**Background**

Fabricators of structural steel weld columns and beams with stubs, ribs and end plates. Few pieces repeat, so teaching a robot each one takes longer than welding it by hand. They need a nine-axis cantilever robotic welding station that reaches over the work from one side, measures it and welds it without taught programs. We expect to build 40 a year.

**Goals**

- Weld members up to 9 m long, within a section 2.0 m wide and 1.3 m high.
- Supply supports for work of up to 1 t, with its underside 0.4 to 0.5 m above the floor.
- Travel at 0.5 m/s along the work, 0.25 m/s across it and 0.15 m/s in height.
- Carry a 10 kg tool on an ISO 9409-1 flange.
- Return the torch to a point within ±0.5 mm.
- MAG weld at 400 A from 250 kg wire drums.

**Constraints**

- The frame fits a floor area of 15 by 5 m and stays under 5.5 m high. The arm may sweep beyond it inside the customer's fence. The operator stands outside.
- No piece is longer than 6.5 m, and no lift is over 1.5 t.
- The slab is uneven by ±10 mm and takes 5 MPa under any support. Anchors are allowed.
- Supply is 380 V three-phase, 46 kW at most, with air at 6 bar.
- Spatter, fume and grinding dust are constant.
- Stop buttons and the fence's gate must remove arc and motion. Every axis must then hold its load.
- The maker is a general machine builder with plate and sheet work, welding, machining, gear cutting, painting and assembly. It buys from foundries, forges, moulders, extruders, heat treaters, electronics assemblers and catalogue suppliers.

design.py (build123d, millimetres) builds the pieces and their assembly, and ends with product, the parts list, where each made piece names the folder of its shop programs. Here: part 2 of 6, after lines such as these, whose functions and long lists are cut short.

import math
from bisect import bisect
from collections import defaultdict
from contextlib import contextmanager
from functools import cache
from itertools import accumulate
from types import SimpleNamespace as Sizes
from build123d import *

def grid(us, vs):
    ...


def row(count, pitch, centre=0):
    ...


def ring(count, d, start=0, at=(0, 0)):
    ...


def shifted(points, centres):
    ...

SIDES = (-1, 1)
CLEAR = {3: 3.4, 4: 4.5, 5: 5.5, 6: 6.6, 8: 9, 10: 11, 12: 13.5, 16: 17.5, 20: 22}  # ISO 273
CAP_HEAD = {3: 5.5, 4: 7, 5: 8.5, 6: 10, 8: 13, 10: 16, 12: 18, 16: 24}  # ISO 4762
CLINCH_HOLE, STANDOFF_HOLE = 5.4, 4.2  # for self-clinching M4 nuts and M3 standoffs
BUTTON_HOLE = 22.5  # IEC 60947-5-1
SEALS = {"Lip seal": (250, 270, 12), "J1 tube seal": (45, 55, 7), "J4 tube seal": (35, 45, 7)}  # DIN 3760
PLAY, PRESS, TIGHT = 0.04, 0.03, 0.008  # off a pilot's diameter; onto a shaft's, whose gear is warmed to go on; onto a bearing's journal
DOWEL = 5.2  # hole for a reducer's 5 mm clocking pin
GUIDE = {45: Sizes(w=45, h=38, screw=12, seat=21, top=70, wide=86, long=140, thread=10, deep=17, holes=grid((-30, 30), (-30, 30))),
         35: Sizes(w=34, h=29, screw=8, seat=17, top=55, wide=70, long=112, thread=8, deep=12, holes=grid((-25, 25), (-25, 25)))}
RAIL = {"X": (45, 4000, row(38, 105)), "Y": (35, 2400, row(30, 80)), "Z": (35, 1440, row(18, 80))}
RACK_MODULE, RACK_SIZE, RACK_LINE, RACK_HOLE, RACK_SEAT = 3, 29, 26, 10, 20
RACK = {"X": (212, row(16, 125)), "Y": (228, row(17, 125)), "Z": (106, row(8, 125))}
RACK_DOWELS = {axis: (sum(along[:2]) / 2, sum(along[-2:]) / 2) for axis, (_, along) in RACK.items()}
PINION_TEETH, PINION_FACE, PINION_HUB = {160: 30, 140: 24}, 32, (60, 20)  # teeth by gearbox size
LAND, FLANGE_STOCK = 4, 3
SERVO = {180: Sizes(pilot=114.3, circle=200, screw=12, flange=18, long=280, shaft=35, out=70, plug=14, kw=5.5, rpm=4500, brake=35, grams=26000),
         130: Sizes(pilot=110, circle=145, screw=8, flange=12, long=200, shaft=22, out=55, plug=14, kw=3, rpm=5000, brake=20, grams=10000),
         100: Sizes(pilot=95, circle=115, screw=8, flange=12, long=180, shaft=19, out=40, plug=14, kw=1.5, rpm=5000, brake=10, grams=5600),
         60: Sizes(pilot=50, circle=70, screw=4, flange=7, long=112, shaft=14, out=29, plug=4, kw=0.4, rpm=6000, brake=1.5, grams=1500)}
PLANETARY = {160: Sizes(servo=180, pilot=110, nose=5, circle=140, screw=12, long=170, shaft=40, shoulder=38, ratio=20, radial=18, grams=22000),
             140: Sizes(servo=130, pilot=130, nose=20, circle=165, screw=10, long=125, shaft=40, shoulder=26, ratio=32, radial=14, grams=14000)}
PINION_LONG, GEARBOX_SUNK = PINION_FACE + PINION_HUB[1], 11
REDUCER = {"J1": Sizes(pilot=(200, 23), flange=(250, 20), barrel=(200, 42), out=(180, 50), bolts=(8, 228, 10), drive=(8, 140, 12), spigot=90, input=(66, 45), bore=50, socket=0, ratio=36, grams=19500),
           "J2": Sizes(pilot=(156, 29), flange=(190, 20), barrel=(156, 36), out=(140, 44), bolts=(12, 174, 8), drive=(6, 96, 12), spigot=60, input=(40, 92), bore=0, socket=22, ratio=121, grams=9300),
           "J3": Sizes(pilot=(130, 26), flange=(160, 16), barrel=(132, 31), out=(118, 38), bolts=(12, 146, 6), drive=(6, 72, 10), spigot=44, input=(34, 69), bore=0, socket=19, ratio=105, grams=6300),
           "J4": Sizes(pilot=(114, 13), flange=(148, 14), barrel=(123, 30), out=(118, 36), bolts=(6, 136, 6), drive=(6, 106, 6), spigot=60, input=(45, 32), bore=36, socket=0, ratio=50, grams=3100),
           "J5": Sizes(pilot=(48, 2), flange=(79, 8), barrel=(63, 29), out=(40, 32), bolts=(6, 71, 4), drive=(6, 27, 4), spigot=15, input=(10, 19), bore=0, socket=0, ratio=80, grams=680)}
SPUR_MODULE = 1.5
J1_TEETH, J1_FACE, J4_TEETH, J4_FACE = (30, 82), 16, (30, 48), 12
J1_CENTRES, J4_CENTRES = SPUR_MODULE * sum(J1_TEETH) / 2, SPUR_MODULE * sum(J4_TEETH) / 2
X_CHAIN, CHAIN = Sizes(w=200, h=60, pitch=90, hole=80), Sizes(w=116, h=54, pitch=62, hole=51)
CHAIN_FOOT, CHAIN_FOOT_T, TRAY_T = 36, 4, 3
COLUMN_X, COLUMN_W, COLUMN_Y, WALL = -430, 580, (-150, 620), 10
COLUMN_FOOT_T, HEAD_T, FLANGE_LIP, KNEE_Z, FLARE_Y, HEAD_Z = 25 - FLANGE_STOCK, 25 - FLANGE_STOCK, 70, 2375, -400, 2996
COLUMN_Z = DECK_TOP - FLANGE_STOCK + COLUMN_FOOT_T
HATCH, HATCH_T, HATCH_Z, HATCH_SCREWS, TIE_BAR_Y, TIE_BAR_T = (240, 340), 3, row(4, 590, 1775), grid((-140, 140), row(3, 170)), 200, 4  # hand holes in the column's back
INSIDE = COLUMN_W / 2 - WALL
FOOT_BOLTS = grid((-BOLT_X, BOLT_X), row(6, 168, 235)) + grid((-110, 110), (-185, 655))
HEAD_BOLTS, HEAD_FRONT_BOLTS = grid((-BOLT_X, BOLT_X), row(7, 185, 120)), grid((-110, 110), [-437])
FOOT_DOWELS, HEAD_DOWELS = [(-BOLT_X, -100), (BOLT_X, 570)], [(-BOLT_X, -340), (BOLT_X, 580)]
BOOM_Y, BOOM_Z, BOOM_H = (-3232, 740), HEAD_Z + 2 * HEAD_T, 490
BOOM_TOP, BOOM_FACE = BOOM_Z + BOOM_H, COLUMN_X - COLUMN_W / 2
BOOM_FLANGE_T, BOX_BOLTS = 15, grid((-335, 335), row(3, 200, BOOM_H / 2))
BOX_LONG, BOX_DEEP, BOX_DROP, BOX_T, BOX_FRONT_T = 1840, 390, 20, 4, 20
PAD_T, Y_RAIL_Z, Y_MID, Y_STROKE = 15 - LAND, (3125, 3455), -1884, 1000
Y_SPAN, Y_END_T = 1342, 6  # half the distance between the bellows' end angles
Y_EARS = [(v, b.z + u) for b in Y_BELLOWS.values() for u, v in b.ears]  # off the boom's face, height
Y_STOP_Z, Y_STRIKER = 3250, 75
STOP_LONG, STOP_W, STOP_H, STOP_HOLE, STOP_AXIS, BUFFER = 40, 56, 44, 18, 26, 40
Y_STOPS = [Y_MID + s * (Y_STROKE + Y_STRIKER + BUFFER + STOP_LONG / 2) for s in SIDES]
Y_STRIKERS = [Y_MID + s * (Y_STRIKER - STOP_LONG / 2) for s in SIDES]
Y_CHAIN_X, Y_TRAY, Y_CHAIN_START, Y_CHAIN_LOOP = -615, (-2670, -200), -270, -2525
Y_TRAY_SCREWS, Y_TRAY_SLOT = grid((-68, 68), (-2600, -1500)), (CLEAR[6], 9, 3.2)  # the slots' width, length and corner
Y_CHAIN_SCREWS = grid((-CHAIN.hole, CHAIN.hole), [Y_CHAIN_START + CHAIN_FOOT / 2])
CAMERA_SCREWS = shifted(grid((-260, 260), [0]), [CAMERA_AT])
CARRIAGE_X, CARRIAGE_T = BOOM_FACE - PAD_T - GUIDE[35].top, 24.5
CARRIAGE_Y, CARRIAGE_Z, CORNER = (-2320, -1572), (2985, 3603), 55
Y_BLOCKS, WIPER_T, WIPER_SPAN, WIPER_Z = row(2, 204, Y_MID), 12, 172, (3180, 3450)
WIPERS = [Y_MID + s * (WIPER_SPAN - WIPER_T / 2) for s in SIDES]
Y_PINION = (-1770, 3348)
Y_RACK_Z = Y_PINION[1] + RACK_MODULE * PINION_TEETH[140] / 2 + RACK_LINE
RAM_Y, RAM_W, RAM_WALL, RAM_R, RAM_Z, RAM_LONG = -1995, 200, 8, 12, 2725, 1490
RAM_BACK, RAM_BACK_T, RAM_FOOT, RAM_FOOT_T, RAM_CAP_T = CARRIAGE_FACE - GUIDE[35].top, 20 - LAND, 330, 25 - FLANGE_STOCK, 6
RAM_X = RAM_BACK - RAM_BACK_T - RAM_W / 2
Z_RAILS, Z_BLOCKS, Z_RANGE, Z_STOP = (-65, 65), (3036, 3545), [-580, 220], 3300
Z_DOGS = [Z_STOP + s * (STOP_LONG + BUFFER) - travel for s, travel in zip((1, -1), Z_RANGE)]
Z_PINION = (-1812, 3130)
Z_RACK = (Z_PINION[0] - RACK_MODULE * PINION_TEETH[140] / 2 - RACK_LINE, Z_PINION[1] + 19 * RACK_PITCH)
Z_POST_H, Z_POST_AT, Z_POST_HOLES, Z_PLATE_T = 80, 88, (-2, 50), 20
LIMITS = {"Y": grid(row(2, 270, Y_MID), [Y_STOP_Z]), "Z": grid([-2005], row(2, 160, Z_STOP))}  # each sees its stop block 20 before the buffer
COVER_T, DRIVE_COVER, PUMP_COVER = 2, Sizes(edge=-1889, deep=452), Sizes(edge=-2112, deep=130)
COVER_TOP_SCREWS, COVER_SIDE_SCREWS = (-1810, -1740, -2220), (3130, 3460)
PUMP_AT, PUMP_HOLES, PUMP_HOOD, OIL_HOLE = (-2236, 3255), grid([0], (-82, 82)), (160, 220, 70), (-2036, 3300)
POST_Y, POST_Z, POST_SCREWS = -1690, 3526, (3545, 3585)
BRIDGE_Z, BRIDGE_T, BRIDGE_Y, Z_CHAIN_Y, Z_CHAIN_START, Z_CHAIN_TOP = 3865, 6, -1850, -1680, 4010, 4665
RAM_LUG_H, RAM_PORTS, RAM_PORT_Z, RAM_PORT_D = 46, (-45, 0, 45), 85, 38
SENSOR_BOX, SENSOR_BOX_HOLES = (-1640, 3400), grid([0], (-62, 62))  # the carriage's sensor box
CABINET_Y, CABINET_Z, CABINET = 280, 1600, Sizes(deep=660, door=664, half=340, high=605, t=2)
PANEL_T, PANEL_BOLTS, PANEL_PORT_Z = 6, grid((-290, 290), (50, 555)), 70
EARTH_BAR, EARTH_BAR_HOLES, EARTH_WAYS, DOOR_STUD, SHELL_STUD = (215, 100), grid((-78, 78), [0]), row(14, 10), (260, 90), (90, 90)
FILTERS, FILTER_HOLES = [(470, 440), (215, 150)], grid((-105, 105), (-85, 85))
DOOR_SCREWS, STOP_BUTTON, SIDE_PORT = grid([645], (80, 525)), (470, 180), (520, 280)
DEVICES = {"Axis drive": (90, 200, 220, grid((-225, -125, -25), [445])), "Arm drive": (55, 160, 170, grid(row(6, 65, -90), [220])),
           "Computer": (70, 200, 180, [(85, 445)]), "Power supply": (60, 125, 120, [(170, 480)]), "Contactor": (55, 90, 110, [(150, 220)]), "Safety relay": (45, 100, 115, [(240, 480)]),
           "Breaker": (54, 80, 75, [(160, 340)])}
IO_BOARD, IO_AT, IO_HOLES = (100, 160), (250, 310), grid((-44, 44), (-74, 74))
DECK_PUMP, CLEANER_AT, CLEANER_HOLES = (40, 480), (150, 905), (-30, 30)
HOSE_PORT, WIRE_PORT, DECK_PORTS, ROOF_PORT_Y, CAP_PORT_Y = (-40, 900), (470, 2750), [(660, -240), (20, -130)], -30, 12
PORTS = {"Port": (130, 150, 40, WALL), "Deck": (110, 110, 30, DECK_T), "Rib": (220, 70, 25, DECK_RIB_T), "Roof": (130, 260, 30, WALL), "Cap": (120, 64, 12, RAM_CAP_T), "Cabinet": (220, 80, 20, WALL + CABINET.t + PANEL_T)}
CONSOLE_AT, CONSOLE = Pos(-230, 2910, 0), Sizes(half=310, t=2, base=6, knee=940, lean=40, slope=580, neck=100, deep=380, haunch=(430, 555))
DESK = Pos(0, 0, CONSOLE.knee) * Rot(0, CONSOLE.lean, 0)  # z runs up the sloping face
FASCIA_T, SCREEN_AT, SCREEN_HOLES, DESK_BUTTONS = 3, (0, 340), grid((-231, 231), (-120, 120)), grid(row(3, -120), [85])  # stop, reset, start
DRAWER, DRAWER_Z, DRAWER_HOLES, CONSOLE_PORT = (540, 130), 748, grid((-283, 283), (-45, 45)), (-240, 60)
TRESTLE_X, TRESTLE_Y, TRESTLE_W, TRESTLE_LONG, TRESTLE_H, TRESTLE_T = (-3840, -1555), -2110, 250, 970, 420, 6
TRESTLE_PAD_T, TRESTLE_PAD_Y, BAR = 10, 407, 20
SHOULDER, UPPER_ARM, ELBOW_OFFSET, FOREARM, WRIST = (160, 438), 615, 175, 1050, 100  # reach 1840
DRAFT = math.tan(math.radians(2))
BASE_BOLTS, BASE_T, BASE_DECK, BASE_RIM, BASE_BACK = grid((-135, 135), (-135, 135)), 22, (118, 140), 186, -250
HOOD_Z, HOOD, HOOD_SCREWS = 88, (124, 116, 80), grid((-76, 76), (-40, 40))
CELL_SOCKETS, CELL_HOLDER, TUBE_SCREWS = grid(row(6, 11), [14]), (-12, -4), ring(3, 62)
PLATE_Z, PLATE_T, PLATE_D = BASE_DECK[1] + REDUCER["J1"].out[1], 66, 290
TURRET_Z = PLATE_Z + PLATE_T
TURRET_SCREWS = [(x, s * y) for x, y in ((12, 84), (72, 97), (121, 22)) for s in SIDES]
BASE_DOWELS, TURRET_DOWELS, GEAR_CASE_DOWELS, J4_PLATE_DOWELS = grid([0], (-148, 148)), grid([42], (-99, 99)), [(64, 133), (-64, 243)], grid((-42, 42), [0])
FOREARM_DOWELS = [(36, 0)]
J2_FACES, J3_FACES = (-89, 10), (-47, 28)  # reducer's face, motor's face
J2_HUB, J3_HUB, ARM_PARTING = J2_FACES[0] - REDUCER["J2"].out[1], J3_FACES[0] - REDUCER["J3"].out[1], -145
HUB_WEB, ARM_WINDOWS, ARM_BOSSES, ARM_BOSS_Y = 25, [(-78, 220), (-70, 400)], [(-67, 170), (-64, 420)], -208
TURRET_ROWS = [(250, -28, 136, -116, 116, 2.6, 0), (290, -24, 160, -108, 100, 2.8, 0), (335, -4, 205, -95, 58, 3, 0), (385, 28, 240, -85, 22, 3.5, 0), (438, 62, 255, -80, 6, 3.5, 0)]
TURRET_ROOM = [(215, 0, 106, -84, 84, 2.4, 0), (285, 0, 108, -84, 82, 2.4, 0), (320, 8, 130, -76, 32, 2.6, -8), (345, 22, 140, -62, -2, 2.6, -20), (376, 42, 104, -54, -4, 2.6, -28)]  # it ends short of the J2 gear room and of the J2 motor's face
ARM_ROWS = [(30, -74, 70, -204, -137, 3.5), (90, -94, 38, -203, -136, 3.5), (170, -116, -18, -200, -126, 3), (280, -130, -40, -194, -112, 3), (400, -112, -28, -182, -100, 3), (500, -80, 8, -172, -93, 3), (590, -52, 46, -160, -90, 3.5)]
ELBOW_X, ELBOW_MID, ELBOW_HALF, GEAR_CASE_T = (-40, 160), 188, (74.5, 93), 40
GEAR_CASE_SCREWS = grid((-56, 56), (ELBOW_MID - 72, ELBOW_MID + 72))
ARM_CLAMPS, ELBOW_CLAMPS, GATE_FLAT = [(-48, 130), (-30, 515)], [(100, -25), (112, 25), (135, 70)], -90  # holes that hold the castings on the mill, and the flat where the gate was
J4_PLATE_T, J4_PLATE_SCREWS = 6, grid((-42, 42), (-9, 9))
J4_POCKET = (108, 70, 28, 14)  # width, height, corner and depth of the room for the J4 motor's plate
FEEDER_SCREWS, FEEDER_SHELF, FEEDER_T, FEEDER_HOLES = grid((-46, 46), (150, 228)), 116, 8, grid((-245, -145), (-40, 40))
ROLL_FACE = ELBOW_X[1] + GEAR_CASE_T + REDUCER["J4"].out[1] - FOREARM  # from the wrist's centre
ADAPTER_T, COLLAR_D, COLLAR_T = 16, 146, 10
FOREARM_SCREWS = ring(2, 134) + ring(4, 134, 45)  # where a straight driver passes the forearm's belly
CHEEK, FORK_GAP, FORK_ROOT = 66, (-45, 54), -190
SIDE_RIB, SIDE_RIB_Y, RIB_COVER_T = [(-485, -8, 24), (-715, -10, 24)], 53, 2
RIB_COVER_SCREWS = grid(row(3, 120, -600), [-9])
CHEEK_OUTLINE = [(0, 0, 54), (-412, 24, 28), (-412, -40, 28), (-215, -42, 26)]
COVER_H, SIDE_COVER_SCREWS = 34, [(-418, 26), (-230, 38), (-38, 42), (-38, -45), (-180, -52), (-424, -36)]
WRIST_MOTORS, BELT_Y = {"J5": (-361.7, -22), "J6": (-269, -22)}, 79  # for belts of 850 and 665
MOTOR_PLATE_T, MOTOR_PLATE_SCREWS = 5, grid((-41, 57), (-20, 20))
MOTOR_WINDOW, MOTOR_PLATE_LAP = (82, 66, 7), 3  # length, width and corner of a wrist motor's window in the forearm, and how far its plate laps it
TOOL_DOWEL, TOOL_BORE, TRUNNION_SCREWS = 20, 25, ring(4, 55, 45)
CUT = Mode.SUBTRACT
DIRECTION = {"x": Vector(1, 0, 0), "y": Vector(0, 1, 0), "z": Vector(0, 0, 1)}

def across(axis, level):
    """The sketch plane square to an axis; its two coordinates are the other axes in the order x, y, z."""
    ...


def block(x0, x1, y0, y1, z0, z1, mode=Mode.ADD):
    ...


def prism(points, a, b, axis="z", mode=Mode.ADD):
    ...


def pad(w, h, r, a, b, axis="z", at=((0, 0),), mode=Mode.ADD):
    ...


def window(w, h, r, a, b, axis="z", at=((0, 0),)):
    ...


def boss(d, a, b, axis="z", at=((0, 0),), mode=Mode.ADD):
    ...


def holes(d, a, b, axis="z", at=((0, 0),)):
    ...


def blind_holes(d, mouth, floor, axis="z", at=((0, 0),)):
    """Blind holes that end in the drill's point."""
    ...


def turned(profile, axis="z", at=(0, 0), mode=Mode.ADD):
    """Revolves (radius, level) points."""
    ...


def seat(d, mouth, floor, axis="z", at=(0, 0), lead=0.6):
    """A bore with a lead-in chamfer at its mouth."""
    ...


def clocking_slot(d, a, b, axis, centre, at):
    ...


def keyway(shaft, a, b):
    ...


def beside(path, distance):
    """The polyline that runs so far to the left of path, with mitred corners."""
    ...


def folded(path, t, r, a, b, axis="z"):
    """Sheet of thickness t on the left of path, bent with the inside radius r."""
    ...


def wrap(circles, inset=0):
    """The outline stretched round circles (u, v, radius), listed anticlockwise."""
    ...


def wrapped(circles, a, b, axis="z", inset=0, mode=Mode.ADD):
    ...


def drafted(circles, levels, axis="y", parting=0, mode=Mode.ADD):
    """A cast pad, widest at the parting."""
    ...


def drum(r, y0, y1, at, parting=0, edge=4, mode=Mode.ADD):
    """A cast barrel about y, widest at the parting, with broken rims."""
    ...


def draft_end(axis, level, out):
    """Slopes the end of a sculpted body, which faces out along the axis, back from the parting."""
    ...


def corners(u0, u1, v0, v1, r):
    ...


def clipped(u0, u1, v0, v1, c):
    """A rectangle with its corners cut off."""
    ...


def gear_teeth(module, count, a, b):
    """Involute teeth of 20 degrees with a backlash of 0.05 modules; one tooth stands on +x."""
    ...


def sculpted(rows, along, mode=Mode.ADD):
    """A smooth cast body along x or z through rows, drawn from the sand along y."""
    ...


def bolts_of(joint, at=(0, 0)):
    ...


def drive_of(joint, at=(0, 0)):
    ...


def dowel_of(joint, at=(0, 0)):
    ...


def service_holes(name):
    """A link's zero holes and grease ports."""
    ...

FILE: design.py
def make_column_back():
    hatches = [(0, z - COLUMN_Z) for z in HATCH_Z]
    with BuildPart() as part:
        block(-INSIDE, INSIDE, -WALL, 0, 0, HEAD_Z - COLUMN_Z)
        window(*HATCH, 60, -WALL, 0, "y", hatches)
        holes(6, -WALL, 0, "y", shifted(HATCH_SCREWS, hatches))
    return part.part


def make_hatch():
    with BuildPart() as part:
        pad(HATCH[0] + 70, HATCH[1] + 50, 20, 0, HATCH_T, "y")
        holes(CLEAR[6], 0, HATCH_T, "y", HATCH_SCREWS)
    return part.part


def make_tie_bar():  # the rising cables are tied to it
    with BuildPart() as part:
        folded([(0, 60), (0, 0), (260, 0)], TIE_BAR_T, TIE_BAR_T, -20, 20)
        window(20, 10, 4, 0, TIE_BAR_T, "y", grid(row(5, 32, 170), [0]))
    return part.part


def make_column_front():
    lean = math.atan2(COLUMN_Y[0] - FLARE_Y, HEAD_Z - KNEE_Z)
    short = WALL * math.sin(lean)  # its square-cut top edge touches the head flange on the inside
    with BuildPart() as part:
        folded([(FLARE_Y + short * math.tan(lean), HEAD_Z - COLUMN_Z - short), (COLUMN_Y[0], KNEE_Z - COLUMN_Z), (COLUMN_Y[0], 0)], WALL, 25, -INSIDE, INSIDE, "x")
        holes(8, COLUMN_Y[0], COLUMN_Y[0] + WALL, "y", [(CLEANER_AT[0] + x, CLEANER_AT[1] - COLUMN_Z) for x in CLEANER_HOLES])
    return part.part


def make_column_diaphragm():
    half = (COLUMN_Y[1] - COLUMN_Y[0]) / 2 - WALL
    with BuildPart() as part:
        prism(clipped(-INSIDE, INSIDE, -half, half, 20), 0, 8)
        window(400, 600, 60, 0, 8)
    return part.part


def column_flange(y0, y1, t, bolts, pins):
    with BuildPart() as part:
        pad(COLUMN_W + 2 * FLANGE_LIP, y1 - y0, 10, 0, t, at=[(0, (y0 + y1) / 2)])
        window(440, 620, 60, 0, t, at=[(0, sum(COLUMN_Y) / 2)])
        holes(CLEAR[20], 0, t, at=bolts)
        holes(16, 0, t, at=pins)
    return part.part


def make_column_foot():
    return column_flange(COLUMN_Y[0] - FLANGE_LIP, COLUMN_Y[1] + FLANGE_LIP, COLUMN_FOOT_T, FOOT_BOLTS, FOOT_DOWELS)


def make_column_head():
    return column_flange(FLARE_Y - FLANGE_LIP, BOOM_Y[1], HEAD_T, HEAD_BOLTS + HEAD_FRONT_BOLTS, HEAD_DOWELS)


# ================================================================ boom
def make_boom_seat():
    with BuildPart() as part:
        add(column_flange(FLARE_Y - FLANGE_LIP, BOOM_Y[1], HEAD_T, HEAD_BOLTS, HEAD_DOWELS))
        holes(20, 0, HEAD_T, at=HEAD_FRONT_BOLTS)
    return part.part


Y_END_SCREWS = grid([30], (3110, 3450))  # from the bellows' end toward the column, height
Y_ENDS = grid(row(2, 2 * Y_SPAN, Y_MID), [0])
Y_RACK_AT = [(Y_PINION[0] - Y_MID, Y_RACK_Z - RACK_HOLE - Y_RAIL_Z[1])]  # the middle of its row of holes, on the upper pad


def make_boom_face():
    with BuildPart() as part:
        block(0, WALL, *BOOM_Y, 0, BOOM_H)
        holes(8, 0, WALL, "x", grid(Y_STOPS, row(2, 2 * STOP_HOLE, Y_STOP_Z - BOOM_Z)))
        holes(8, 0, WALL, "x", shifted(shifted(Y_END_SCREWS, Y_ENDS), [(0, -BOOM_Z)]))
    return part.part


def make_boom_back():
    with BuildPart() as part:
        block(-WALL, 0, *BOOM_Y, 0, BOOM_H)
        holes(8, -WALL, 0, "x", shifted(CAMERA_SCREWS, [(0, -BOOM_Z)]))
    return part.part


def make_boom_floor():
    with BuildPart() as part:
        block(-INSIDE, INSIDE, *BOOM_Y, 0, WALL)
        window(420, 500, 60, 0, WALL, at=[(0, sum(COLUMN_Y) / 2)])
    return part.part


def make_boom_roof():
    with BuildPart() as part:
        block(-INSIDE, INSIDE, *BOOM_Y, -WALL, 0)
        window(*PORTS["Roof"][:3], -WALL, 0, at=[(Y_CHAIN_X - COLUMN_X, ROOF_PORT_Y)])
        holes(6, -WALL, 0, at=shifted(Y_TRAY_SCREWS + Y_CHAIN_SCREWS, [(Y_CHAIN_X - COLUMN_X, 0)]))
    return part.part


def make_boom_diaphragm():
    with BuildPart() as part:
        prism(clipped(-INSIDE, INSIDE, WALL, BOOM_H - WALL, 20), 0, 8, "y")
        window(380, 290, 60, 0, 8, "y", [(0, BOOM_H / 2)])
    return part.part


def make_boom_tip():
    with BuildPart() as part:
        block(-INSIDE, INSIDE, 0, 8, WALL, BOOM_H - WALL)
    return part.part


def make_boom_flange():
    with BuildPart() as part:
        pad(COLUMN_W + 170, BOOM_H, 8, 0, BOOM_FLANGE_T, "y", [(0, BOOM_H / 2)])
        holes(CLEAR[16], 0, BOOM_FLANGE_T, "y", BOX_BOLTS)
    return part.part


def make_lifting_pad():
    with BuildPart() as part:
        pad(90, 90, 8, 0, 20)
        holes(20, 0, 20)
    return part.part


def make_upper_pad():
    half, rack_back = RAIL["Y"][1] / 2, Y_RACK_Z - Y_RAIL_Z[1]
    with BuildPart() as part:
        block(-PAD_T, 0, -half, half, rack_back - RACK_HOLE - 12, 25)
        block(-PAD_T - LAND, 0, -half, half, rack_back, -GUIDE[35].w / 2)
        holes(8, -PAD_T, 0, "x", grid(RAIL["Y"][2], [0]) + shifted(grid([*RACK["Y"][1], *RACK_DOWELS["Y"]], [0]), Y_RACK_AT))
    return part.part


def make_lower_pad():
    with BuildPart() as part:
        block(-PAD_T, 0, -RAIL["Y"][1] / 2, RAIL["Y"][1] / 2, -30, 30)
        holes(8, -PAD_T, 0, "x", grid(RAIL["Y"][2], [0]))
    return part.part


def bellows_angle(s):
    """Its foot points toward the column: at the tip it lies under the bellows."""
    back = min(s * Y_END_T, 0)
    with BuildPart() as part:
        folded([(-64, back), (0, back), (0, back + 60)], Y_END_T, 8, 3042, 3522)
        holes(CLEAR[8], -Y_END_T, 0, "x", Y_END_SCREWS)
        holes(6, 0, s * Y_END_T, "y", [(-u, z) for u, z in Y_EARS])
    return part.part


def make_root_angle():
    return bellows_angle(1)


def make_tip_angle():
    return bellows_angle(-1)


def make_y_tray():
    with BuildPart() as part:
        folded([(-88, 58), (-88, 0), (88, 0), (88, 58)], TRAY_T, TRAY_T, *Y_TRAY, "y")
        holes(CLEAR[6], 0, TRAY_T, at=Y_CHAIN_SCREWS)
        window(*Y_TRAY_SLOT, 0, TRAY_T, at=Y_TRAY_SCREWS)
    return part.part


def make_box_front():
    with BuildPart() as part:
        block(-BOX_LONG / 2, BOX_LONG / 2, 0, BOX_FRONT_T, -BOX_DROP, BOOM_H)
        holes(16, 0, BOX_FRONT_T, "y", BOX_BOLTS)
    return part.part


def make_box_shell():
    with BuildPart() as part:
        folded([(BOX_FRONT_T, -BOX_DROP), (BOX_DEEP, -BOX_DROP), (BOX_DEEP, BOOM_H), (BOX_FRONT_T, BOOM_H)], BOX_T, BOX_T, -BOX_LONG / 2, BOX_LONG / 2, "x")
        holes(14, -BOX_DROP, 0, at=[(0, BOX_DEEP / 2)])  # vent
    return part.part


def make_box_end():
    with BuildPart() as part:
        prism(clipped(BOX_FRONT_T, BOX_DEEP - BOX_T, BOX_T - BOX_DROP, BOOM_H - BOX_T, 3), -BOX_T / 2, BOX_T / 2, "x")
    return part.part


# ================================================================ carriage and ram
def make_stop_block():
    with BuildPart() as part:
        block(-STOP_LONG / 2, STOP_LONG / 2, -STOP_W / 2, STOP_W / 2, 0, STOP_H)
        holes(CLEAR[8], 0, STOP_H, at=grid([0], (-STOP_HOLE, STOP_HOLE)))
        holes(14, STOP_H - 9, STOP_H, at=grid([0], (-STOP_HOLE, STOP_HOLE)))
        holes(8, -STOP_LONG / 2, STOP_LONG / 2, "x", [(0, STOP_AXIS)])
    return part.part


Y_BLOCK_HOLES = shifted(GUIDE[35].holes, grid(Y_BLOCKS, Y_RAIL_Z))
Z_BLOCK_HOLES = shifted(GUIDE[35].holes, grid([RAM_Y + y for y in Z_RAILS], Z_BLOCKS))
Z_BLOCK_SUNK, Z_PLATE_HOLES = 9, grid(Z_POST_HOLES, (-Z_POST_AT, Z_POST_AT))
Z_RACK_AT = [(Z_RACK[0] + RACK_HOLE - RAM_Y, Z_RACK[1] - RAM_Z)]  # the middle of its row of holes, on the ram's back
RAM_FOOT_DOWELS = [p[::-1] for p in BASE_DOWELS]


def make_carriage_plate():
    box, through, mid = PLANETARY[140], (-CARRIAGE_T, 0, "x"), -CARRIAGE_T / 2
    with BuildPart() as part:
        prism(clipped(*CARRIAGE_Y, *CARRIAGE_Z, CORNER + 1), *through)
        seat(box.pilot, -CARRIAGE_T, 0, "x", Y_PINION)
        holes(CLEAR[box.screw], *through, ring(4, box.circle, 45, Y_PINION))
        holes(17.5, -GEARBOX_SUNK, 0, "x", ring(4, box.circle, 45, Y_PINION))
        holes(14, -Z_BLOCK_SUNK, 0, "x", Z_BLOCK_HOLES)
        holes(CLEAR[8], *through, Y_BLOCK_HOLES + Z_BLOCK_HOLES + grid([POST_Y], POST_SCREWS) + [OIL_HOLE])
        holes(CLEAR[6], *through, grid(WIPERS, WIPER_Z))
        holes(8, *through, grid(Y_STRIKERS, row(2, 2 * STOP_HOLE, Y_STOP_Z)) + grid(row(2, 2 * STOP_HOLE, RAM_Y), [Z_STOP]))
        holes(10, *through, shifted(Z_PLATE_HOLES, [Z_PINION]))
        holes(12, *through, LIMITS["Y"] + LIMITS["Z"])
        holes(6, *through, shifted(PUMP_HOLES, [PUMP_AT]))
        holes(4, -CARRIAGE_T, 12 - CARRIAGE_T, "x", shifted(SENSOR_BOX_HOLES, [SENSOR_BOX]))
        for s, y, z in zip((1, -1), CARRIAGE_Y, CARRIAGE_Z):
            holes(5, y, y + s * 14, "y", grid([mid], COVER_SIDE_SCREWS))
            holes(5, z, z + s * 14, "z", grid([mid], COVER_TOP_SCREWS))
    return part.part


def make_wiper_plate():  # drags the boom's bellows
    gap = BOOM_FACE - CARRIAGE_X
    with BuildPart() as part:
        block(0, gap - 16, -WIPER_T / 2, WIPER_T / 2, 3038, 3523)
        for z0, z1 in ((3103, 3147), (3217, 3283), (3376, 3477)):
            block(gap - 48, gap, -WIPER_T, WIPER_T, z0, z1, CUT)
        holes(6, -WIPER_T, WIPER_T, "y", [(gap - u, z) for u, z in Y_EARS])
        holes(6, 0, 15, "x", grid([0], WIPER_Z))
    return part.part


def make_x_pinion():
    return spur_gear(RACK_MODULE, PINION_TEETH[160], PINION_FACE, PLANETARY[160].shaft, PINION_HUB)


def make_pinion():
    return spur_gear(RACK_MODULE, PINION_TEETH[140], PINION_FACE, PLANETARY[140].shaft, PINION_HUB)


def make_end_washer():
    with BuildPart() as part:
        boss(50, 0, 4)
        holes(CLEAR[10], 0, 4)
    return part.part


def make_z_drive_post():
    with BuildPart() as part:
        block(-Z_POST_H, 0, Z_POST_HOLES[0] - 14, Z_POST_HOLES[1] + 14, -15, 15)
        holes(CLEAR[10], -Z_POST_H, 0, "x", grid(Z_POST_HOLES, [0]))
    return part.part


def make_z_drive_plate():
    box = PLANETARY[140]
    with BuildPart() as part:
        pad(148, 2 * Z_POST_AT + 34, 8, -Z_PLATE_T, 0, "x")
        seat(box.pilot, -Z_PLATE_T, 0, "x")
        holes(CLEAR[10], -Z_PLATE_T, 0, "x", ring(4, box.circle, 45) + Z_PLATE_HOLES)
        holes(17.5, -GEARBOX_SUNK, 0, "x", ring(4, box.circle, 45))  # the ram passes 9 from this face
    return part.part


def cover_outline(cover, s):
    """From the ram's side round the carriage plate's end, clockwise."""
    y, (z0, z1) = CARRIAGE_Y[s > 0], CARRIAGE_Z
    return [(cover.edge, z1), (y - s * CORNER, z1), (y, z1 - CORNER), (y, z0 + CORNER), (y - s * CORNER, z0), (cover.edge, z0)][::s]


def cover_band(cover, s):
    with BuildPart() as part:
        folded(cover_outline(cover, s), COVER_T, COVER_T, -cover.deep, 0, "x")
        holes(CLEAR[5], CARRIAGE_Z[0] - 5, CARRIAGE_Z[1] + 5, "z", grid([-CARRIAGE_T / 2], COVER_TOP_SCREWS))
        holes(CLEAR[5], CARRIAGE_Y[0] - 5, CARRIAGE_Y[1] + 5, "y", grid([-CARRIAGE_T / 2], COVER_SIDE_SCREWS))
    return part.part


def make_drive_cover_band():
    with BuildPart() as part:
        add(cover_band(DRIVE_COVER, 1))
        prism(shifted([(0, 0), (COVER_T, 0), (0, COVER_T)], [(-DRIVE_COVER.deep, DRIVE_COVER.edge)]), CARRIAGE_Z[0] - 5, CARRIAGE_Z[1] + 5, mode=CUT)  # clears the face's bend
        block(-102, 0, DRIVE_COVER.edge, -1838, CARRIAGE_Z[0] - 5, CARRIAGE_Z[1] + 5, CUT)  # the ram's rack passes
        window(160, 50, 20, CARRIAGE_Z[1], CARRIAGE_Z[1] + 5, at=[(0, POST_Y)])  # cables
    return part.part


def make_drive_cover_face():
    edge, (z0, z1), t = DRIVE_COVER.edge, CARRIAGE_Z, COVER_T
    slots = [(-1856 + 16 * k, 3130 + 31 * j) for k in range(15) for j in range(12) if (j + k) % 2 == 0]
    with BuildPart() as part:
        folded([(350, edge), (0, edge), (0, CARRIAGE_Y[1] + t)], t, t, z0 - t, z1 + t)
        prism(clipped(edge - 200, CARRIAGE_Y[1] + t, z0 - t, z1 + t, CORNER + 1), -t, 350, "x", Mode.INTERSECT)
        window(10, 34, 4, -t, 0, "x", slots)
    return part.part


def make_pump_cover_band():
    return cover_band(PUMP_COVER, -1)


def make_pump_cover_face():
    with BuildPart() as part:
        prism(beside(cover_outline(PUMP_COVER, -1), COVER_T), -COVER_T, 0, "x")
        window(PUMP_HOOD[0] - 30, PUMP_HOOD[1] - 30, 8, -COVER_T, 0, "x", [PUMP_AT])
    return part.part


def make_pump_hood():
    (w, h, deep), t = PUMP_HOOD, COVER_T
    with BuildPart() as part:
        folded([(0, w / 2), (-deep, w / 2), (-deep, -w / 2), (0, -w / 2)], t, t, 4.5 - h / 2, h / 2 - 4.5)
        folded([(0, h / 2), (-deep, h / 2), (-deep, -h / 2), (0, -h / 2)], t, t, 4.5 - w / 2, w / 2 - 4.5, "y")
    return part.part


def make_bridge_post():
    with BuildPart() as part:
        pad(50, 60, 10, 0, BRIDGE_Z - POST_Z)
        window(34, 44, 2, 0, BRIDGE_Z - POST_Z)
        holes(8, -25, 0, "x", [(0, z - POST_Z) for z in POST_SCREWS])
    return part.part


def make_chain_bridge():
    wall, t, x0, x1 = Z_CHAIN_Y + CHAIN.h / 2 + BRIDGE_T, BRIDGE_T, RAM_X - 62, Y_CHAIN_X + 65
    with BuildPart() as part:
        folded([(BRIDGE_Y, 0), (wall, 0), (wall, Z_CHAIN_START - BRIDGE_Z)], t, 7, x0, x1, "x")
        block(x0, Y_CHAIN_X - 90, BRIDGE_Y, wall - 95, 0, t, CUT)
        block(RAM_X + 62, x1, wall - t, wall, 90, 200, CUT)
        folded([(x0 - 16, 90), (x0 - 16, 0), (x0 + 10, 0)], t, 7, wall - 95, wall - 16, "y")
        holes(6, wall - t, wall, "y", grid(row(2, 2 * CHAIN.hole, RAM_X), [Z_CHAIN_START - CHAIN_FOOT / 2 - BRIDGE_Z]))
        holes(6, 0, t, at=grid(row(2, 2 * CHAIN.hole, Y_CHAIN_X), [BRIDGE_Y + CHAIN_FOOT / 2]))
        window(70, 46, 15, 0, t, at=[(CARRIAGE_X - 45, POST_Y - 8)])
    return part.part


def make_ram_tube():
    with BuildPart() as part:
        pad(RAM_W, RAM_W, RAM_R, 0, RAM_LONG)
        window(RAM_W - 2 * RAM_WALL, RAM_W - 2 * RAM_WALL, RAM_R - RAM_WALL, 0, RAM_LONG)
        holes(RAM_PORT_D, -RAM_W / 2, 0, "y", grid(RAM_PORTS, [RAM_PORT_Z]))
    return part.part


def make_ram_back():
    rack = shifted(grid([0], [*RACK["Z"][1], *RACK_DOWELS["Z"]]), Z_RACK_AT)
    with BuildPart() as part:
        block(-RAM_BACK_T, 0, -110, 142, 15, RAM_LONG - 15)
        block(0, LAND, Z_RAILS[1] + GUIDE[35].w / 2, Z_RACK[0] - RAM_Y, 15, RAM_LONG - 15)
        holes(8, -RAM_BACK_T, 0, "x", grid(Z_RAILS, [RAM_LONG / 2 + u for u in RAIL["Z"][2]]) + rack + grid((-STOP_HOLE, STOP_HOLE), [z - RAM_Z for z in Z_DOGS]))
    return part.part


def make_ram_foot():
    with BuildPart() as part:
        pad(RAM_FOOT, RAM_FOOT, 15, 0, RAM_FOOT_T)
        holes(120, 0, RAM_FOOT_T)
        holes(16, 0, RAM_FOOT_T, at=BASE_BOLTS)
        blind_holes(10, 0, 12, at=RAM_FOOT_DOWELS)
    return part.part


def make_ram_cap():
    with BuildPart() as part:
        pad(RAM_W, RAM_W, RAM_R, 0, RAM_CAP_T)
        window(*PORTS["Cap"][:3], 0, RAM_CAP_T, at=[(0, CAP_PORT_Y)])
    return part.part


def make_ram_lug():
    with BuildPart() as part:
        block(-65, 65, -6, 0, 0, RAM_LUG_H)
        holes(6, -6, 0, "y", grid((-CHAIN.hole, CHAIN.hole), [RAM_LUG_H - CHAIN_FOOT / 2]))
    return part.part


# ================================================================ control cabinet
def panel_openings(a, b):
    holes(CLEAR[10], a, b, "x", PANEL_BOLTS)
    window(*PORTS["Cabinet"][:3], a, b, "x", [(0, PANEL_PORT_Z)])


def make_cabinet_shell():
    c = CABINET
    with BuildPart() as part:
        folded([(c.deep, c.half), (0, c.half), (0, -c.half), (c.deep, -c.half)], c.t, c.t, 0, c.high)
        panel_openings(0, c.t)
        window(170, 140, 10, -c.half, 0, "y", FILTERS)
        holes(CLINCH_HOLE, -c.half, 0, "y", shifted(FILTER_HOLES, FILTERS))
        holes(BUTTON_HOLE, -c.half, 0, "y", [STOP_BUTTON])
        holes(RAM_PORT_D, -c.half, 0, "y", [SIDE_PORT])
        holes(CLEAR[6], 0, c.half, "y", [SHELL_STUD])
        holes(CLINCH_HOLE, -c.half, c.half, "y", DOOR_SCREWS)
    return part.part


def make_cabinet_lid():
    c = CABINET
    with BuildPart() as part:
        pad(c.deep - c.t, 2 * (c.half - c.t), c.t, 0, c.t, at=[((c.deep + c.t) / 2, 0)])
    return part.part


def make_cabinet_door():
    c = CABINET
    with BuildPart() as part:
        folded([(c.deep - 30, c.half), (c.door, c.half), (c.door, -c.half), (c.deep - 30, -c.half)], c.t, c.t, 0, c.high)
        holes(CLEAR[4], -c.half - c.t, c.half + c.t, "y", DOOR_SCREWS)
        holes(CLEAR[6], c.door, c.door + c.t, "x", [DOOR_STUD])
    return part.part


def device_holes(name):
    return grid([0], row(2, DEVICES[name][1] + 14))


def make_cabinet_panel():
    with BuildPart() as part:
        pad(630, 580, 8, 0, PANEL_T, "x", [(0, CABINET.high / 2)])
        panel_openings(0, PANEL_T)
        holes(4, 0, PANEL_T, "x", [p for name, device in DEVICES.items() for p in shifted(device_holes(name), device[3])])
        holes(3, 0, PANEL_T, "x", shifted(IO_HOLES, [IO_AT]))
        holes(4, 0, PANEL_T, "x", shifted(EARTH_BAR_HOLES, [EARTH_BAR]))
    return part.part


def make_cabinet_gusset():
    with BuildPart() as part:
        prism([(0, 0), (0, -150), (40, -150), (600, -25), (600, 0)], -WALL / 2, WALL / 2, "y")
    return part.part


def make_io_board():  # isolates the inputs, and switches the oil pumps and, behind the safety relay, the arc and the torch cleaner
    with BuildPart() as part:
        block(-IO_BOARD[0] / 2, IO_BOARD[0] / 2, -IO_BOARD[1] / 2, IO_BOARD[1] / 2, 0, 1.6)
        holes(3.2, 0, 1.6, at=IO_HOLES)
    return part.part

# ================================================================ console
def console_outline(short=0):
    """Down the front from the top's rear edge, and up the back to so far short of it."""
    c = CONSOLE
    on_desk = lambda deep, up: tuple((DESK * Pos(deep, 0, up)).position)[::2]
    front = [on_desk(c.neck, c.slope), on_desk(0, c.slope), (0, c.knee), (0, c.base)]
    back = [(c.deep, c.base), (c.deep, c.haunch[0]), (c.neck, c.haunch[1]), (c.neck, c.knee - c.neck * math.tan(math.radians(c.lean / 2))), on_desk(c.neck, c.slope - short)]
    return front, back


def desk_openings(screw_hole):
    with BuildPart() as part:
        pad(440, 290, 4, -FASCIA_T, CONSOLE.t, "x", [SCREEN_AT])
        boss(screw_hole, -FASCIA_T, CONSOLE.t, "x", shifted(SCREEN_HOLES, [SCREEN_AT]))
        boss(BUTTON_HOLE, -FASCIA_T, CONSOLE.t, "x", DESK_BUTTONS)
    return part.part


def console_sheet(path):
    c = CONSOLE
    folded(path, c.t, c.t, c.t - c.half, c.half - c.t, "y")
    window(DRAWER[0] + 2, DRAWER[1] + 2, 3, 0, c.neck, "x", [(0, DRAWER_Z)])


def make_console_front():
    with BuildPart() as part:
        console_sheet(console_outline()[0])
        holes(CLINCH_HOLE, 0, CONSOLE.t, "x", shifted(DRAWER_HOLES, [(0, DRAWER_Z)]))
        add(DESK * desk_openings(CLINCH_HOLE), mode=CUT)
    return part.part


def make_console_back():
    with BuildPart() as part:
        console_sheet(console_outline(CONSOLE.t)[1])
        holes(RAM_PORT_D, CONSOLE.neck, CONSOLE.deep, "x", [CONSOLE_PORT])
    return part.part


def make_console_side():
    front, back = console_outline()
    with BuildPart() as part:
        prism(front + back[:-1], -CONSOLE.t / 2, CONSOLE.t / 2, "y")
    return part.part


def make_console_base():
    c = CONSOLE
    with BuildPart() as part:
        pad(c.deep + 120, 2 * c.half + 20, 10, 0, c.base, at=[(c.deep / 2, 0)])
        holes(CLEAR[12], 0, c.base, at=grid((-32, c.deep + 32), (-260, 260)))  # for floor anchors
    return part.part


def make_console_fascia():
    skirt, top, arch = tuple((DESK.inverse() * Pos(0, 0, CONSOLE.knee - 95)).position)[::2], CONSOLE.slope + 45, 900
    with BuildPart() as part:
        folded([skirt, (0, 0), (0, top + 1)], FASCIA_T, 2 * CONSOLE.t, -285, 285, "y")
        fillet(part.edges().filter_by(lambda edge: math.isclose(edge.length, FASCIA_T)).sort_by(Axis.Z)[:2], 70)
        boss(2 * arch, -FASCIA_T, CONSOLE.neck, "x", [(0, top - arch)], Mode.INTERSECT)
        add(desk_openings(CLEAR[4]), mode=CUT)
    return part.part


# ================================================================ trestles
def make_trestle_side():
    with BuildPart() as part:
        block(-TRESTLE_T / 2, TRESTLE_T / 2, TRESTLE_T - TRESTLE_LONG / 2, TRESTLE_LONG / 2 - TRESTLE_T, TRESTLE_PAD_T, TRESTLE_H - TRESTLE_PAD_T)
    return part.part


def make_trestle_end():
    with BuildPart() as part:
        block(-TRESTLE_W / 2, TRESTLE_W / 2, -TRESTLE_T / 2, TRESTLE_T / 2, TRESTLE_PAD_T, TRESTLE_H - TRESTLE_PAD_T)
    return part.part


def make_trestle_top():
    with BuildPart() as part:
        block(-TRESTLE_W / 2, TRESTLE_W / 2, -TRESTLE_LONG / 2, TRESTLE_LONG / 2, -TRESTLE_PAD_T, 0)
    return part.part


def make_trestle_pad():
    with BuildPart() as part:
        pad(420, 180, 5, 0, TRESTLE_PAD_T)
        holes(CLEAR[12], 0, TRESTLE_PAD_T, at=grid((-170, 170), [0]))  # for floor anchors
    return part.part


def make_trestle_bar():
    with BuildPart() as part:
        block(-15, 15, 15 - TRESTLE_LONG / 2, TRESTLE_LONG / 2 - 15, 0, BAR)
    return part.part


# ================================================================ arm castings: the outer body and the core of each, then the machined piece
@cache
def base_body(stock=0):
    with BuildPart() as part:
        drafted(corners(-RAM_FOOT / 2, RAM_FOOT / 2, -RAM_FOOT / 2, RAM_FOOT / 2, 28), (-stock, BASE_T + 2), "z", -3)
        turned([(0, 10), (158, 10), (157.5, 25), (151, 32), (146, BASE_RIM + 3), (0, BASE_RIM + 3)])
        drafted(corners(BASE_BACK - 9, -80, -102, 102, 16), (-stock, 168), "z", -3)
        prism([(BASE_BACK - 5.5, -5), (BASE_BACK - 2, 170), (-300, 170), (-300, -5)], -120, 120, "y", CUT)
        turned([(0, BASE_DECK[1] + 3), (123, BASE_DECK[1] + 3), (125, 190), (0, 190)], mode=CUT)
    return part.part


@cache
def base_core():
    with BuildPart() as part:
        turned([(0, -45), (134.5, -45), (136, -3), (132, 104), (120, BASE_DECK[0] - 2), (0, BASE_DECK[0] - 2)])
        drafted(corners(-232, -90, -84, 84, 12), (16, 104), "z", -3)
        drafted(corners(-231, -160, -83, 83, 12), (90, 152), "z", -3)
    return part.part


def make_arm_base():
    with BuildPart() as part:
        add(base_body())
        add(base_core(), mode=CUT)
        block(-200, 200, -200, 200, BASE_RIM, 200, CUT)
        block(-300, BASE_BACK, -120, 120, -10, 200, CUT)
        holes(256, BASE_DECK[1], BASE_RIM)
        seat(270, BASE_RIM, BASE_RIM - 12)  # lip seal
        seat(REDUCER["J1"].spigot, BASE_DECK[1], BASE_DECK[1] - 5)
        holes(46, 100, BASE_RIM)
        holes(78, 100, BASE_DECK[0])
        holes(5, BASE_DECK[0], BASE_DECK[0] + 12, at=TUBE_SCREWS)
        holes(CLEAR[12], 100, BASE_RIM, at=drive_of("J1"))
        holes(22, 100, BASE_DECK[0], at=drive_of("J1"))
        holes(DOWEL, BASE_DECK[1] - 8, BASE_RIM, at=dowel_of("J1"))
        holes(CLEAR[16], 0, 40, at=BASE_BOLTS)
        holes(32, BASE_T, 40, at=BASE_BOLTS)
        window(104, 96, 12, BASE_BACK, -220, "x", [(0, HOOD_Z)])
        holes(5, BASE_BACK, BASE_BACK + 14, "x", shifted(HOOD_SCREWS, [(0, HOOD_Z)]))
        holes(10, 0, 14, at=BASE_DOWELS)
        service_holes("Arm base")
    return part.part


@cache
def turret_body(stock=0):
    with BuildPart() as part:
        sculpted(TURRET_ROWS, "z")
        prism(draft_end("z", TURRET_Z - 5.5, -1), -50, 200, "x", CUT)
        drum(108, J2_FACES[0] - 3, J2_FACES[1] + 3, SHOULDER, edge=6)
    return part.part


@cache
def turret_core():
    with BuildPart() as part:
        sculpted(TURRET_ROOM, "z")
    return part.part


def joint_seats(joint, servo, faces, at):
    """Face, pilot and threads for the reducer on the -y side and for the motor on the +y side."""
    gear, motor = REDUCER[joint], SERVO[servo]
    holes(gear.flange[0] + 16, faces[0] - 40, faces[0], "y", [at])
    holes(gear.flange[0] + 22, faces[1], faces[1] + 70, "y", [at])
    seat(gear.pilot[0], faces[0], faces[0] + gear.pilot[1] + 1, "y", at)
    seat(motor.pilot, faces[1], faces[0], "y", at)
    holes(gear.bolts[2], faces[0], faces[0] + 20, "y", bolts_of(joint, at))
    holes(motor.screw, faces[1] - 18, faces[1], "y", ring(4, motor.circle, 45, at))


def make_turret():
    with BuildPart() as part:
        add(turret_body())
        add(turret_core(), mode=CUT)
        block(-100, 200, -150, 150, 200, TURRET_Z, CUT)  # parted from its plate, so that a cutter reaches the J1 motor's seat
        joint_seats("J2", 130, J2_FACES, SHOULDER)
        holes(10, TURRET_Z, TURRET_Z + 22, at=TURRET_SCREWS)
        holes(48, TURRET_Z, 420)  # cable way
        holes(10, TURRET_Z, TURRET_Z + 14, at=TURRET_DOWELS[:1])
        clocking_slot(10, TURRET_Z, TURRET_Z + 14, "z", *TURRET_DOWELS)
        service_holes("Turret")
    return part.part


HUBS = (92, J2_HUB, -216, 0, 62), (73, J3_HUB, -172, UPPER_ARM, 49)  # radius, inner and outer face, height, radius of the recess


def hub_recess(_, face, outer, z, r):
    with BuildPart() as part:
        turned([(0, face - HUB_WEB - 2), (r, face - HUB_WEB - 2), (r + 3, face - HUB_WEB - 5), (r + 7, outer), (r + 5, outer - 50), (0, outer - 50)], "y", (0, z))
    return part.part


@cache
def upper_arm_body(stock=0):
    with BuildPart() as part:
        sculpted([(*r, ARM_PARTING) for r in ARM_ROWS], "z")
        for r, face, outer, z, hollow in HUBS:
            drum(r, outer, face + 3, (0, z), ARM_PARTING, 9)
            add(hub_recess(r, face, outer, z, hollow), mode=CUT)
        for x, z in ARM_BOSSES:
            drafted([(x + 14, z, 14), (x - 14, z, 14)], (ARM_BOSS_Y - stock, -165), parting=ARM_PARTING)
        drafted(corners(-146, -50, 245, 315, 14), (-202, ARM_PARTING, -125), parting=ARM_PARTING)  # rating pad
    return part.part


@cache
def upper_arm_core():
    with BuildPart() as part:
        sculpted([(z, x0 + 11, x1 - 11, y0 + 11, y1 - 11, n, ARM_PARTING) for z, x0, x1, y0, y1, n in [*ARM_ROWS[1:6], (535, -69, 22, -167, -92, 3.2)]], "z")
        for at in ARM_WINDOWS:
            turned([(0, ARM_PARTING), (20, ARM_PARTING), (17, -60), (0, -60)], "y", at)
    return part.part


def make_upper_arm():
    with BuildPart() as part:
        add(upper_arm_body())
        add(upper_arm_core(), mode=CUT)
        for joint, face, z in (("J2", J2_HUB, 0), ("J3", J3_HUB, UPPER_ARM)):
            gear = REDUCER[joint]
            holes(gear.flange[0] - 10, face, face + 10, "y", [(0, z)])
            seat(gear.spigot, face, face - 5, "y", (0, z))
            holes(CLEAR[gear.drive[2]], face - 30, face, "y", drive_of(joint, (0, z)))
            holes(CAP_HEAD[gear.drive[2]] + 3, face - 40, face - HUB_WEB, "y", drive_of(joint, (0, z)))
            holes(DOWEL, face - 8, face, "y", dowel_of(joint, (0, z)))
        holes(42, ARM_PARTING, -80, "y", ARM_WINDOWS)
        holes(CLEAR[8], -210, -80, "y", ARM_CLAMPS)
        block(-30, 30, -220, -120, GATE_FLAT - 10, GATE_FLAT, CUT)
        holes(6, ARM_BOSS_Y, ARM_BOSS_Y + 13, "y", shifted(grid((-14, 14), [0]), ARM_BOSSES))
        service_holes("Upper arm")
    return part.part


def elbow_row(x, wall=0, n=6):
    return x, ELBOW_MID - ELBOW_HALF[1] + wall, ELBOW_MID + ELBOW_HALF[1] - wall, wall - ELBOW_HALF[0], ELBOW_HALF[0] - wall, n, 0


@cache
def elbow_body(stock=0):
    with BuildPart() as part:
        sculpted([elbow_row(ELBOW_X[0] - 6), elbow_row(ELBOW_X[1] + 6)], "x")
        for s, x in zip(SIDES, ELBOW_X):
            prism(draft_end("x", x + 4.5 * s, s), 0, 300, "z", CUT)
        drafted([(52, -38, 44), (138, 40, 16), (138, 125, 16), (20, 125, 36)], (-30, 0, 18))
        drum(89, J3_FACES[0] - 3, J3_FACES[1] + 3, (0, 0), edge=5)
    return part.part


@cache
def elbow_core():
    with BuildPart() as part:
        sculpted([elbow_row(ELBOW_X[0] + 14, 9, 2.6), elbow_row(ELBOW_X[1] + 60, 9, 2.6)], "x")
        sculpted([(x, ELBOW_OFFSET - 35, ELBOW_OFFSET + 55, -32, 32, 2, 0) for x in (ELBOW_X[0] - 50, 0)], "x")
    return part.part


def bore_core(r, y0, y1, at):
    with BuildPart() as part:
        turned([(0, y0), (r + y0 * DRAFT, y0), (r, 0), (r - y1 * DRAFT, y1), (0, y1)], "y", at)
    return part.part


def make_elbow():
    with BuildPart() as part:
        add(elbow_body())
        add(elbow_core(), mode=CUT)
        block(ELBOW_X[0] - 20, ELBOW_X[0], -100, 100, 90, 300, CUT)
        block(ELBOW_X[1], ELBOW_X[1] + 20, -100, 100, 90, 300, CUT)
        joint_seats("J3", 100, J3_FACES, (0, 0))
        holes(6, ELBOW_X[1] - 18, ELBOW_X[1], "x", GEAR_CASE_SCREWS)
        holes(6, ELBOW_X[0], ELBOW_X[0] + 20, "x", FEEDER_SCREWS)
        holes(CLEAR[8], -40, 40, "y", ELBOW_CLAMPS)
        window(*J4_POCKET[:3], ELBOW_X[1] - J4_POCKET[3], ELBOW_X[1], "x", [(0, ELBOW_OFFSET + J4_CENTRES)])
        holes(6, ELBOW_X[1] - 8, ELBOW_X[1], "x", GEAR_CASE_DOWELS)
        service_holes("Elbow")
    return part.part


FOREARM_END = ROLL_FACE + ADAPTER_T
FOREARM_ROWS = [(FOREARM_END - 5, -46, 46, -46, 46, 2, 0), (-760, -45, 45, -45, 45, 2, 0), (-690, -66, 40, -45, 45, 2.8, 0), (-600, -64, 36, -44, 44, 3.2, 0), (-500, -56, 38, -44, 44, 3.2, 0), (-455, -56, 42, -52, 52, 3.4, 0), (-400, -62, 47, -61, 61, 4, 0)]
FOREARM_ROOM = [(FOREARM_END - 50, -25, 25, -25, 25, 2, 0), (-762, -25, 25, -25, 25, 2, 0), (-690, -56, 31, -36, 36, 2.6, 0), (-600, -55, 28, -36, 36, 3, 0), (-500, -47, 30, -36, 36, 3.2, 0), (-400, -46, 37, -46, 46, 3.4, 0)]


def forearm_collar():
    r = COLLAR_D / 2 + 4
    with BuildPart() as part:
        sculpted([(x, -r, r, -r, r, 2, 0) for x in (FOREARM_END - 6, FOREARM_END + COLLAR_T + 6)], "x")
        prism(draft_end("x", FOREARM_END + COLLAR_T + 4, 1), -90, 90, "z", CUT)
    return part.part


@cache
def forearm_body(stock=0):
    with BuildPart() as part:
        sculpted(FOREARM_ROWS, "x")
        add(forearm_collar())
        prism(draft_end("x", FOREARM_END - 4, -1), -90, 90, "z", CUT)
        drafted(CHEEK_OUTLINE, (-CHEEK - stock, 0, CHEEK + stock))
        drafted(SIDE_RIB, (-SIDE_RIB_Y, 0, SIDE_RIB_Y))
    return part.part


@cache
def forearm_core():
    with BuildPart() as part:
        sculpted(FOREARM_ROOM, "x")
        drafted(corners(-414, -200, -59, 43, 10), (-56, 0, 56))
        drafted(corners(-230, -170, -20, 40, 10), (-30, 0, 30))
        drafted(corners(FORK_ROOT, 90, -100, 90, 10), (FORK_GAP[0], 0, FORK_GAP[1]))
    return part.part


def make_forearm():
    back = FOREARM_END + COLLAR_T
    with BuildPart() as part:
        add(forearm_body())
        add(forearm_core(), mode=CUT)
        turned([(0, FOREARM_END), (COLLAR_D / 2, FOREARM_END), (COLLAR_D / 2, back), (60, back), (60, back + 6), (90, back + 6), (90, FOREARM_END - 20), (0, FOREARM_END - 20)], "x", mode=CUT)
        seat(56, FOREARM_END, FOREARM_END + 5, "x")
        holes(CLEAR[6], FOREARM_END, back, "x", FOREARM_SCREWS)
        blind_holes(6, FOREARM_END, FOREARM_END + 10, "x", FOREARM_DOWELS)
        service_holes("Forearm")
        for s, joint, bore, screws in ((-1, "J5", REDUCER["J5"].barrel[0], bolts_of("J5")), (1, "J6", 44, TRUNNION_SCREWS)):
            x, z = WRIST_MOTORS[joint]
            seat(bore, s * CHEEK, 0, "y")
            window(*MOTOR_WINDOW, s * CHEEK, s * 50, "y", [(x + 8, z)])
            holes(4, s * CHEEK, s * (CHEEK - 13), "y", screws + SIDE_COVER_SCREWS + shifted(MOTOR_PLATE_SCREWS, [(x, z)]))
            holes(4, s * SIDE_RIB_Y, s * (SIDE_RIB_Y - 11), "y", RIB_COVER_SCREWS)
    return part.part


# ================================================================ machined and folded pieces of the arm
def make_turret_plate():
    gear, motor, motor_at = REDUCER["J1"], SERVO[100], (-J1_CENTRES, 0)
    with BuildPart() as part:
        boss(PLATE_D, 0, PLATE_T)
        seat(gear.pilot[0], 0, gear.pilot[1] + 1)
        holes(132, 0, 46)  # room for the wheel and the pinion
        holes(54, gear.pilot[1] + 1, PLATE_T, at=[motor_at])
        holes(48, 0, PLATE_T)
        seat(SEALS["J1 tube seal"][1], PLATE_T, PLATE_T - SEALS["J1 tube seal"][2])
        seat(motor.pilot, PLATE_T, PLATE_T - 4, at=motor_at)
        holes(10, 0, 21, at=bolts_of("J1"))
        holes(8, PLATE_T - 17.5, PLATE_T, at=ring(4, motor.circle, 45, motor_at))
        holes(CLEAR[10], 0, PLATE_T, at=TURRET_SCREWS)
        holes(17.5, 0, PLATE_T - 25, at=TURRET_SCREWS)
        holes(10, PLATE_T - 12, PLATE_T, at=TURRET_DOWELS)
        service_holes("Turret plate")
    return part.part


def make_cable_tube():  # keeps the harness off the J1 input sleeve
    pilot, r = (46 - PLAY) / 2, SEALS["J1 tube seal"][0] / 2
    with BuildPart() as part:
        turned([(21, 0), (37, 0), (37, 4), (pilot, 4), (pilot, 20), (r, 22), (r, 144), (r - 0.8, 146), (21, 146), (20, 145), (20, 1)])
        holes(CLEAR[5], 0, 4, at=TUBE_SCREWS)
    return part.part


def make_j4_tube():  # turns with the forearm, and keeps the torch cable off the J4 input sleeve
    pilot, r = (REDUCER["J4"].bore - PLAY) / 2, SEALS["J4 tube seal"][0] / 2
    with BuildPart() as part:
        turned([(17, 0), (20, 0), (20, 3), (pilot, 3), (pilot, 18), (r, 20), (r, 100), (r - 0.6, 102), (16.5, 102), (16, 101.5), (16, 1)])
    return part.part


def spur_gear(module, count, face, shaft, hub=(0, 0)):  # the flanks are hobbed and hardened but not ground
    long = face + hub[1]
    with BuildPart() as part:
        gear_teeth(module, count, 0, face)
        if hub[1]:
            boss(hub[0], face, long)
        turned([(0, 0), (shaft / 2 + 0.5, 0), (shaft / 2, 0.5), (shaft / 2, long - 0.5), (shaft / 2 + 0.5, long), (0, long)], mode=CUT)
        keyway(shaft, 0, long)
    return part.part


def make_j1_pinion():
    return spur_gear(SPUR_MODULE, J1_TEETH[0], J1_FACE, SERVO[100].shaft)


def make_j1_wheel():
    return spur_gear(SPUR_MODULE, J1_TEETH[1], J1_FACE, REDUCER["J1"].input[0])


def make_j4_pinion():
    return spur_gear(SPUR_MODULE, J4_TEETH[0], J4_FACE, SERVO[60].shaft)


def make_j4_wheel():
    return spur_gear(SPUR_MODULE, J4_TEETH[1], J4_FACE, REDUCER["J4"].input[0])


def make_gear_case():
    gear, axis, motor = REDUCER["J4"], (0, ELBOW_OFFSET), (0, ELBOW_OFFSET + J4_CENTRES)
    with BuildPart() as part:
        pad(2 * ELBOW_HALF[0], 2 * ELBOW_HALF[1] - 2, 32, 0, GEAR_CASE_T, "x", [(0, ELBOW_MID)])
        seat(gear.pilot[0], GEAR_CASE_T, GEAR_CASE_T - gear.pilot[1] - 1, "x", axis)
        holes(80, SEALS["J4 tube seal"][2], GEAR_CASE_T, "x", [axis])
        seat(SEALS["J4 tube seal"][1], 0, GEAR_CASE_T, "x", axis)
        holes(52, 0, 24, "x", [motor])
        holes(6, GEAR_CASE_T - 16, GEAR_CASE_T, "x", bolts_of("J4", axis))
        holes(CLEAR[6], 0, GEAR_CASE_T, "x", GEAR_CASE_SCREWS)
        holes(11, GEAR_CASE_T - 7, GEAR_CASE_T, "x", GEAR_CASE_SCREWS)
        holes(5, 0, 14, "x", shifted(J4_PLATE_SCREWS, [motor]))
        holes(4, 0, 6, "x", shifted(J4_PLATE_DOWELS, [motor]))
        holes(6, 0, 10, "x", GEAR_CASE_DOWELS[:1])
        clocking_slot(6, 0, 10, "x", *GEAR_CASE_DOWELS)
        service_holes("Gear case")
    return part.part


def make_j4_motor_plate():
    with BuildPart() as part:
        prism(clipped(-50, 50, -31, 31, 16), 0, J4_PLATE_T)
        seat(SERVO[60].pilot, 0, J4_PLATE_T)
        holes(4, 0, J4_PLATE_T, at=ring(4, SERVO[60].circle, 45))
        holes(CLEAR[5], 0, J4_PLATE_T, at=J4_PLATE_SCREWS)
        holes(4, 0, J4_PLATE_T, at=J4_PLATE_DOWELS[:1])
        clocking_slot(4, 0, J4_PLATE_T, "z", *J4_PLATE_DOWELS)
    return part.part


def make_wrist_motor_plate():  # it shuts the belt's room off from the forearm's inside, and its slots tension the belt
    with BuildPart() as part:
        pad(114, MOTOR_WINDOW[1] + 2 * MOTOR_PLATE_LAP, 8, 0, MOTOR_PLATE_T, at=[(8, 0)])
        seat(SERVO[60].pilot, 0, MOTOR_PLATE_T)
        holes(4, 0, MOTOR_PLATE_T, at=ring(4, SERVO[60].circle, 45))
        window(8.5, 4.5, 2.2, 0, MOTOR_PLATE_T, at=MOTOR_PLATE_SCREWS)
    return part.part


def make_forearm_flange():
    r, rim = (56 - PLAY) / 2, COLLAR_D / 2
    with BuildPart() as part:
        turned([(18, 0), (rim - 1, 0), (rim, 1), (rim, ADAPTER_T), (r, ADAPTER_T), (r, ADAPTER_T + 3.4), (r - 0.6, ADAPTER_T + 4), (18, ADAPTER_T + 4)])
        seat(REDUCER["J4"].spigot, 0, 5)
        holes(CLEAR[6], 0, ADAPTER_T, at=drive_of("J4"))
        holes(11, ADAPTER_T - 7, ADAPTER_T, at=drive_of("J4"))
        holes(6, 0, ADAPTER_T, at=FOREARM_SCREWS)
        clocking_slot(6, 0, ADAPTER_T, "z", (0, 0), *FOREARM_DOWELS)
        holes(DOWEL, 0, 8, at=dowel_of("J4"))
    return part.part


def cover_room():
    with BuildSketch() as room:
        add(Face(wrap(CHEEK_OUTLINE, 6.5)))
        with Locations(*SIDE_COVER_SCREWS):
            Circle(8, mode=CUT)
        offset(amount=-6.5)
        offset(amount=6.5)
    return room.face()


def side_cover(s):
    with BuildPart() as part:
        wrapped(CHEEK_OUTLINE, 0, s * COVER_H, "y", 3)
        fillet(part.faces().sort_by(Axis.Y)[-(s > 0)].edges(), 6)
        extrude(across("y", 0) * cover_room(), s * (COVER_H - 3), DIRECTION["y"], mode=CUT)
        holes(CLEAR[4], 0, s * COVER_H, "y", SIDE_COVER_SCREWS)
        holes(7.5, s * 27, s * COVER_H, "y", SIDE_COVER_SCREWS)
    return part.part
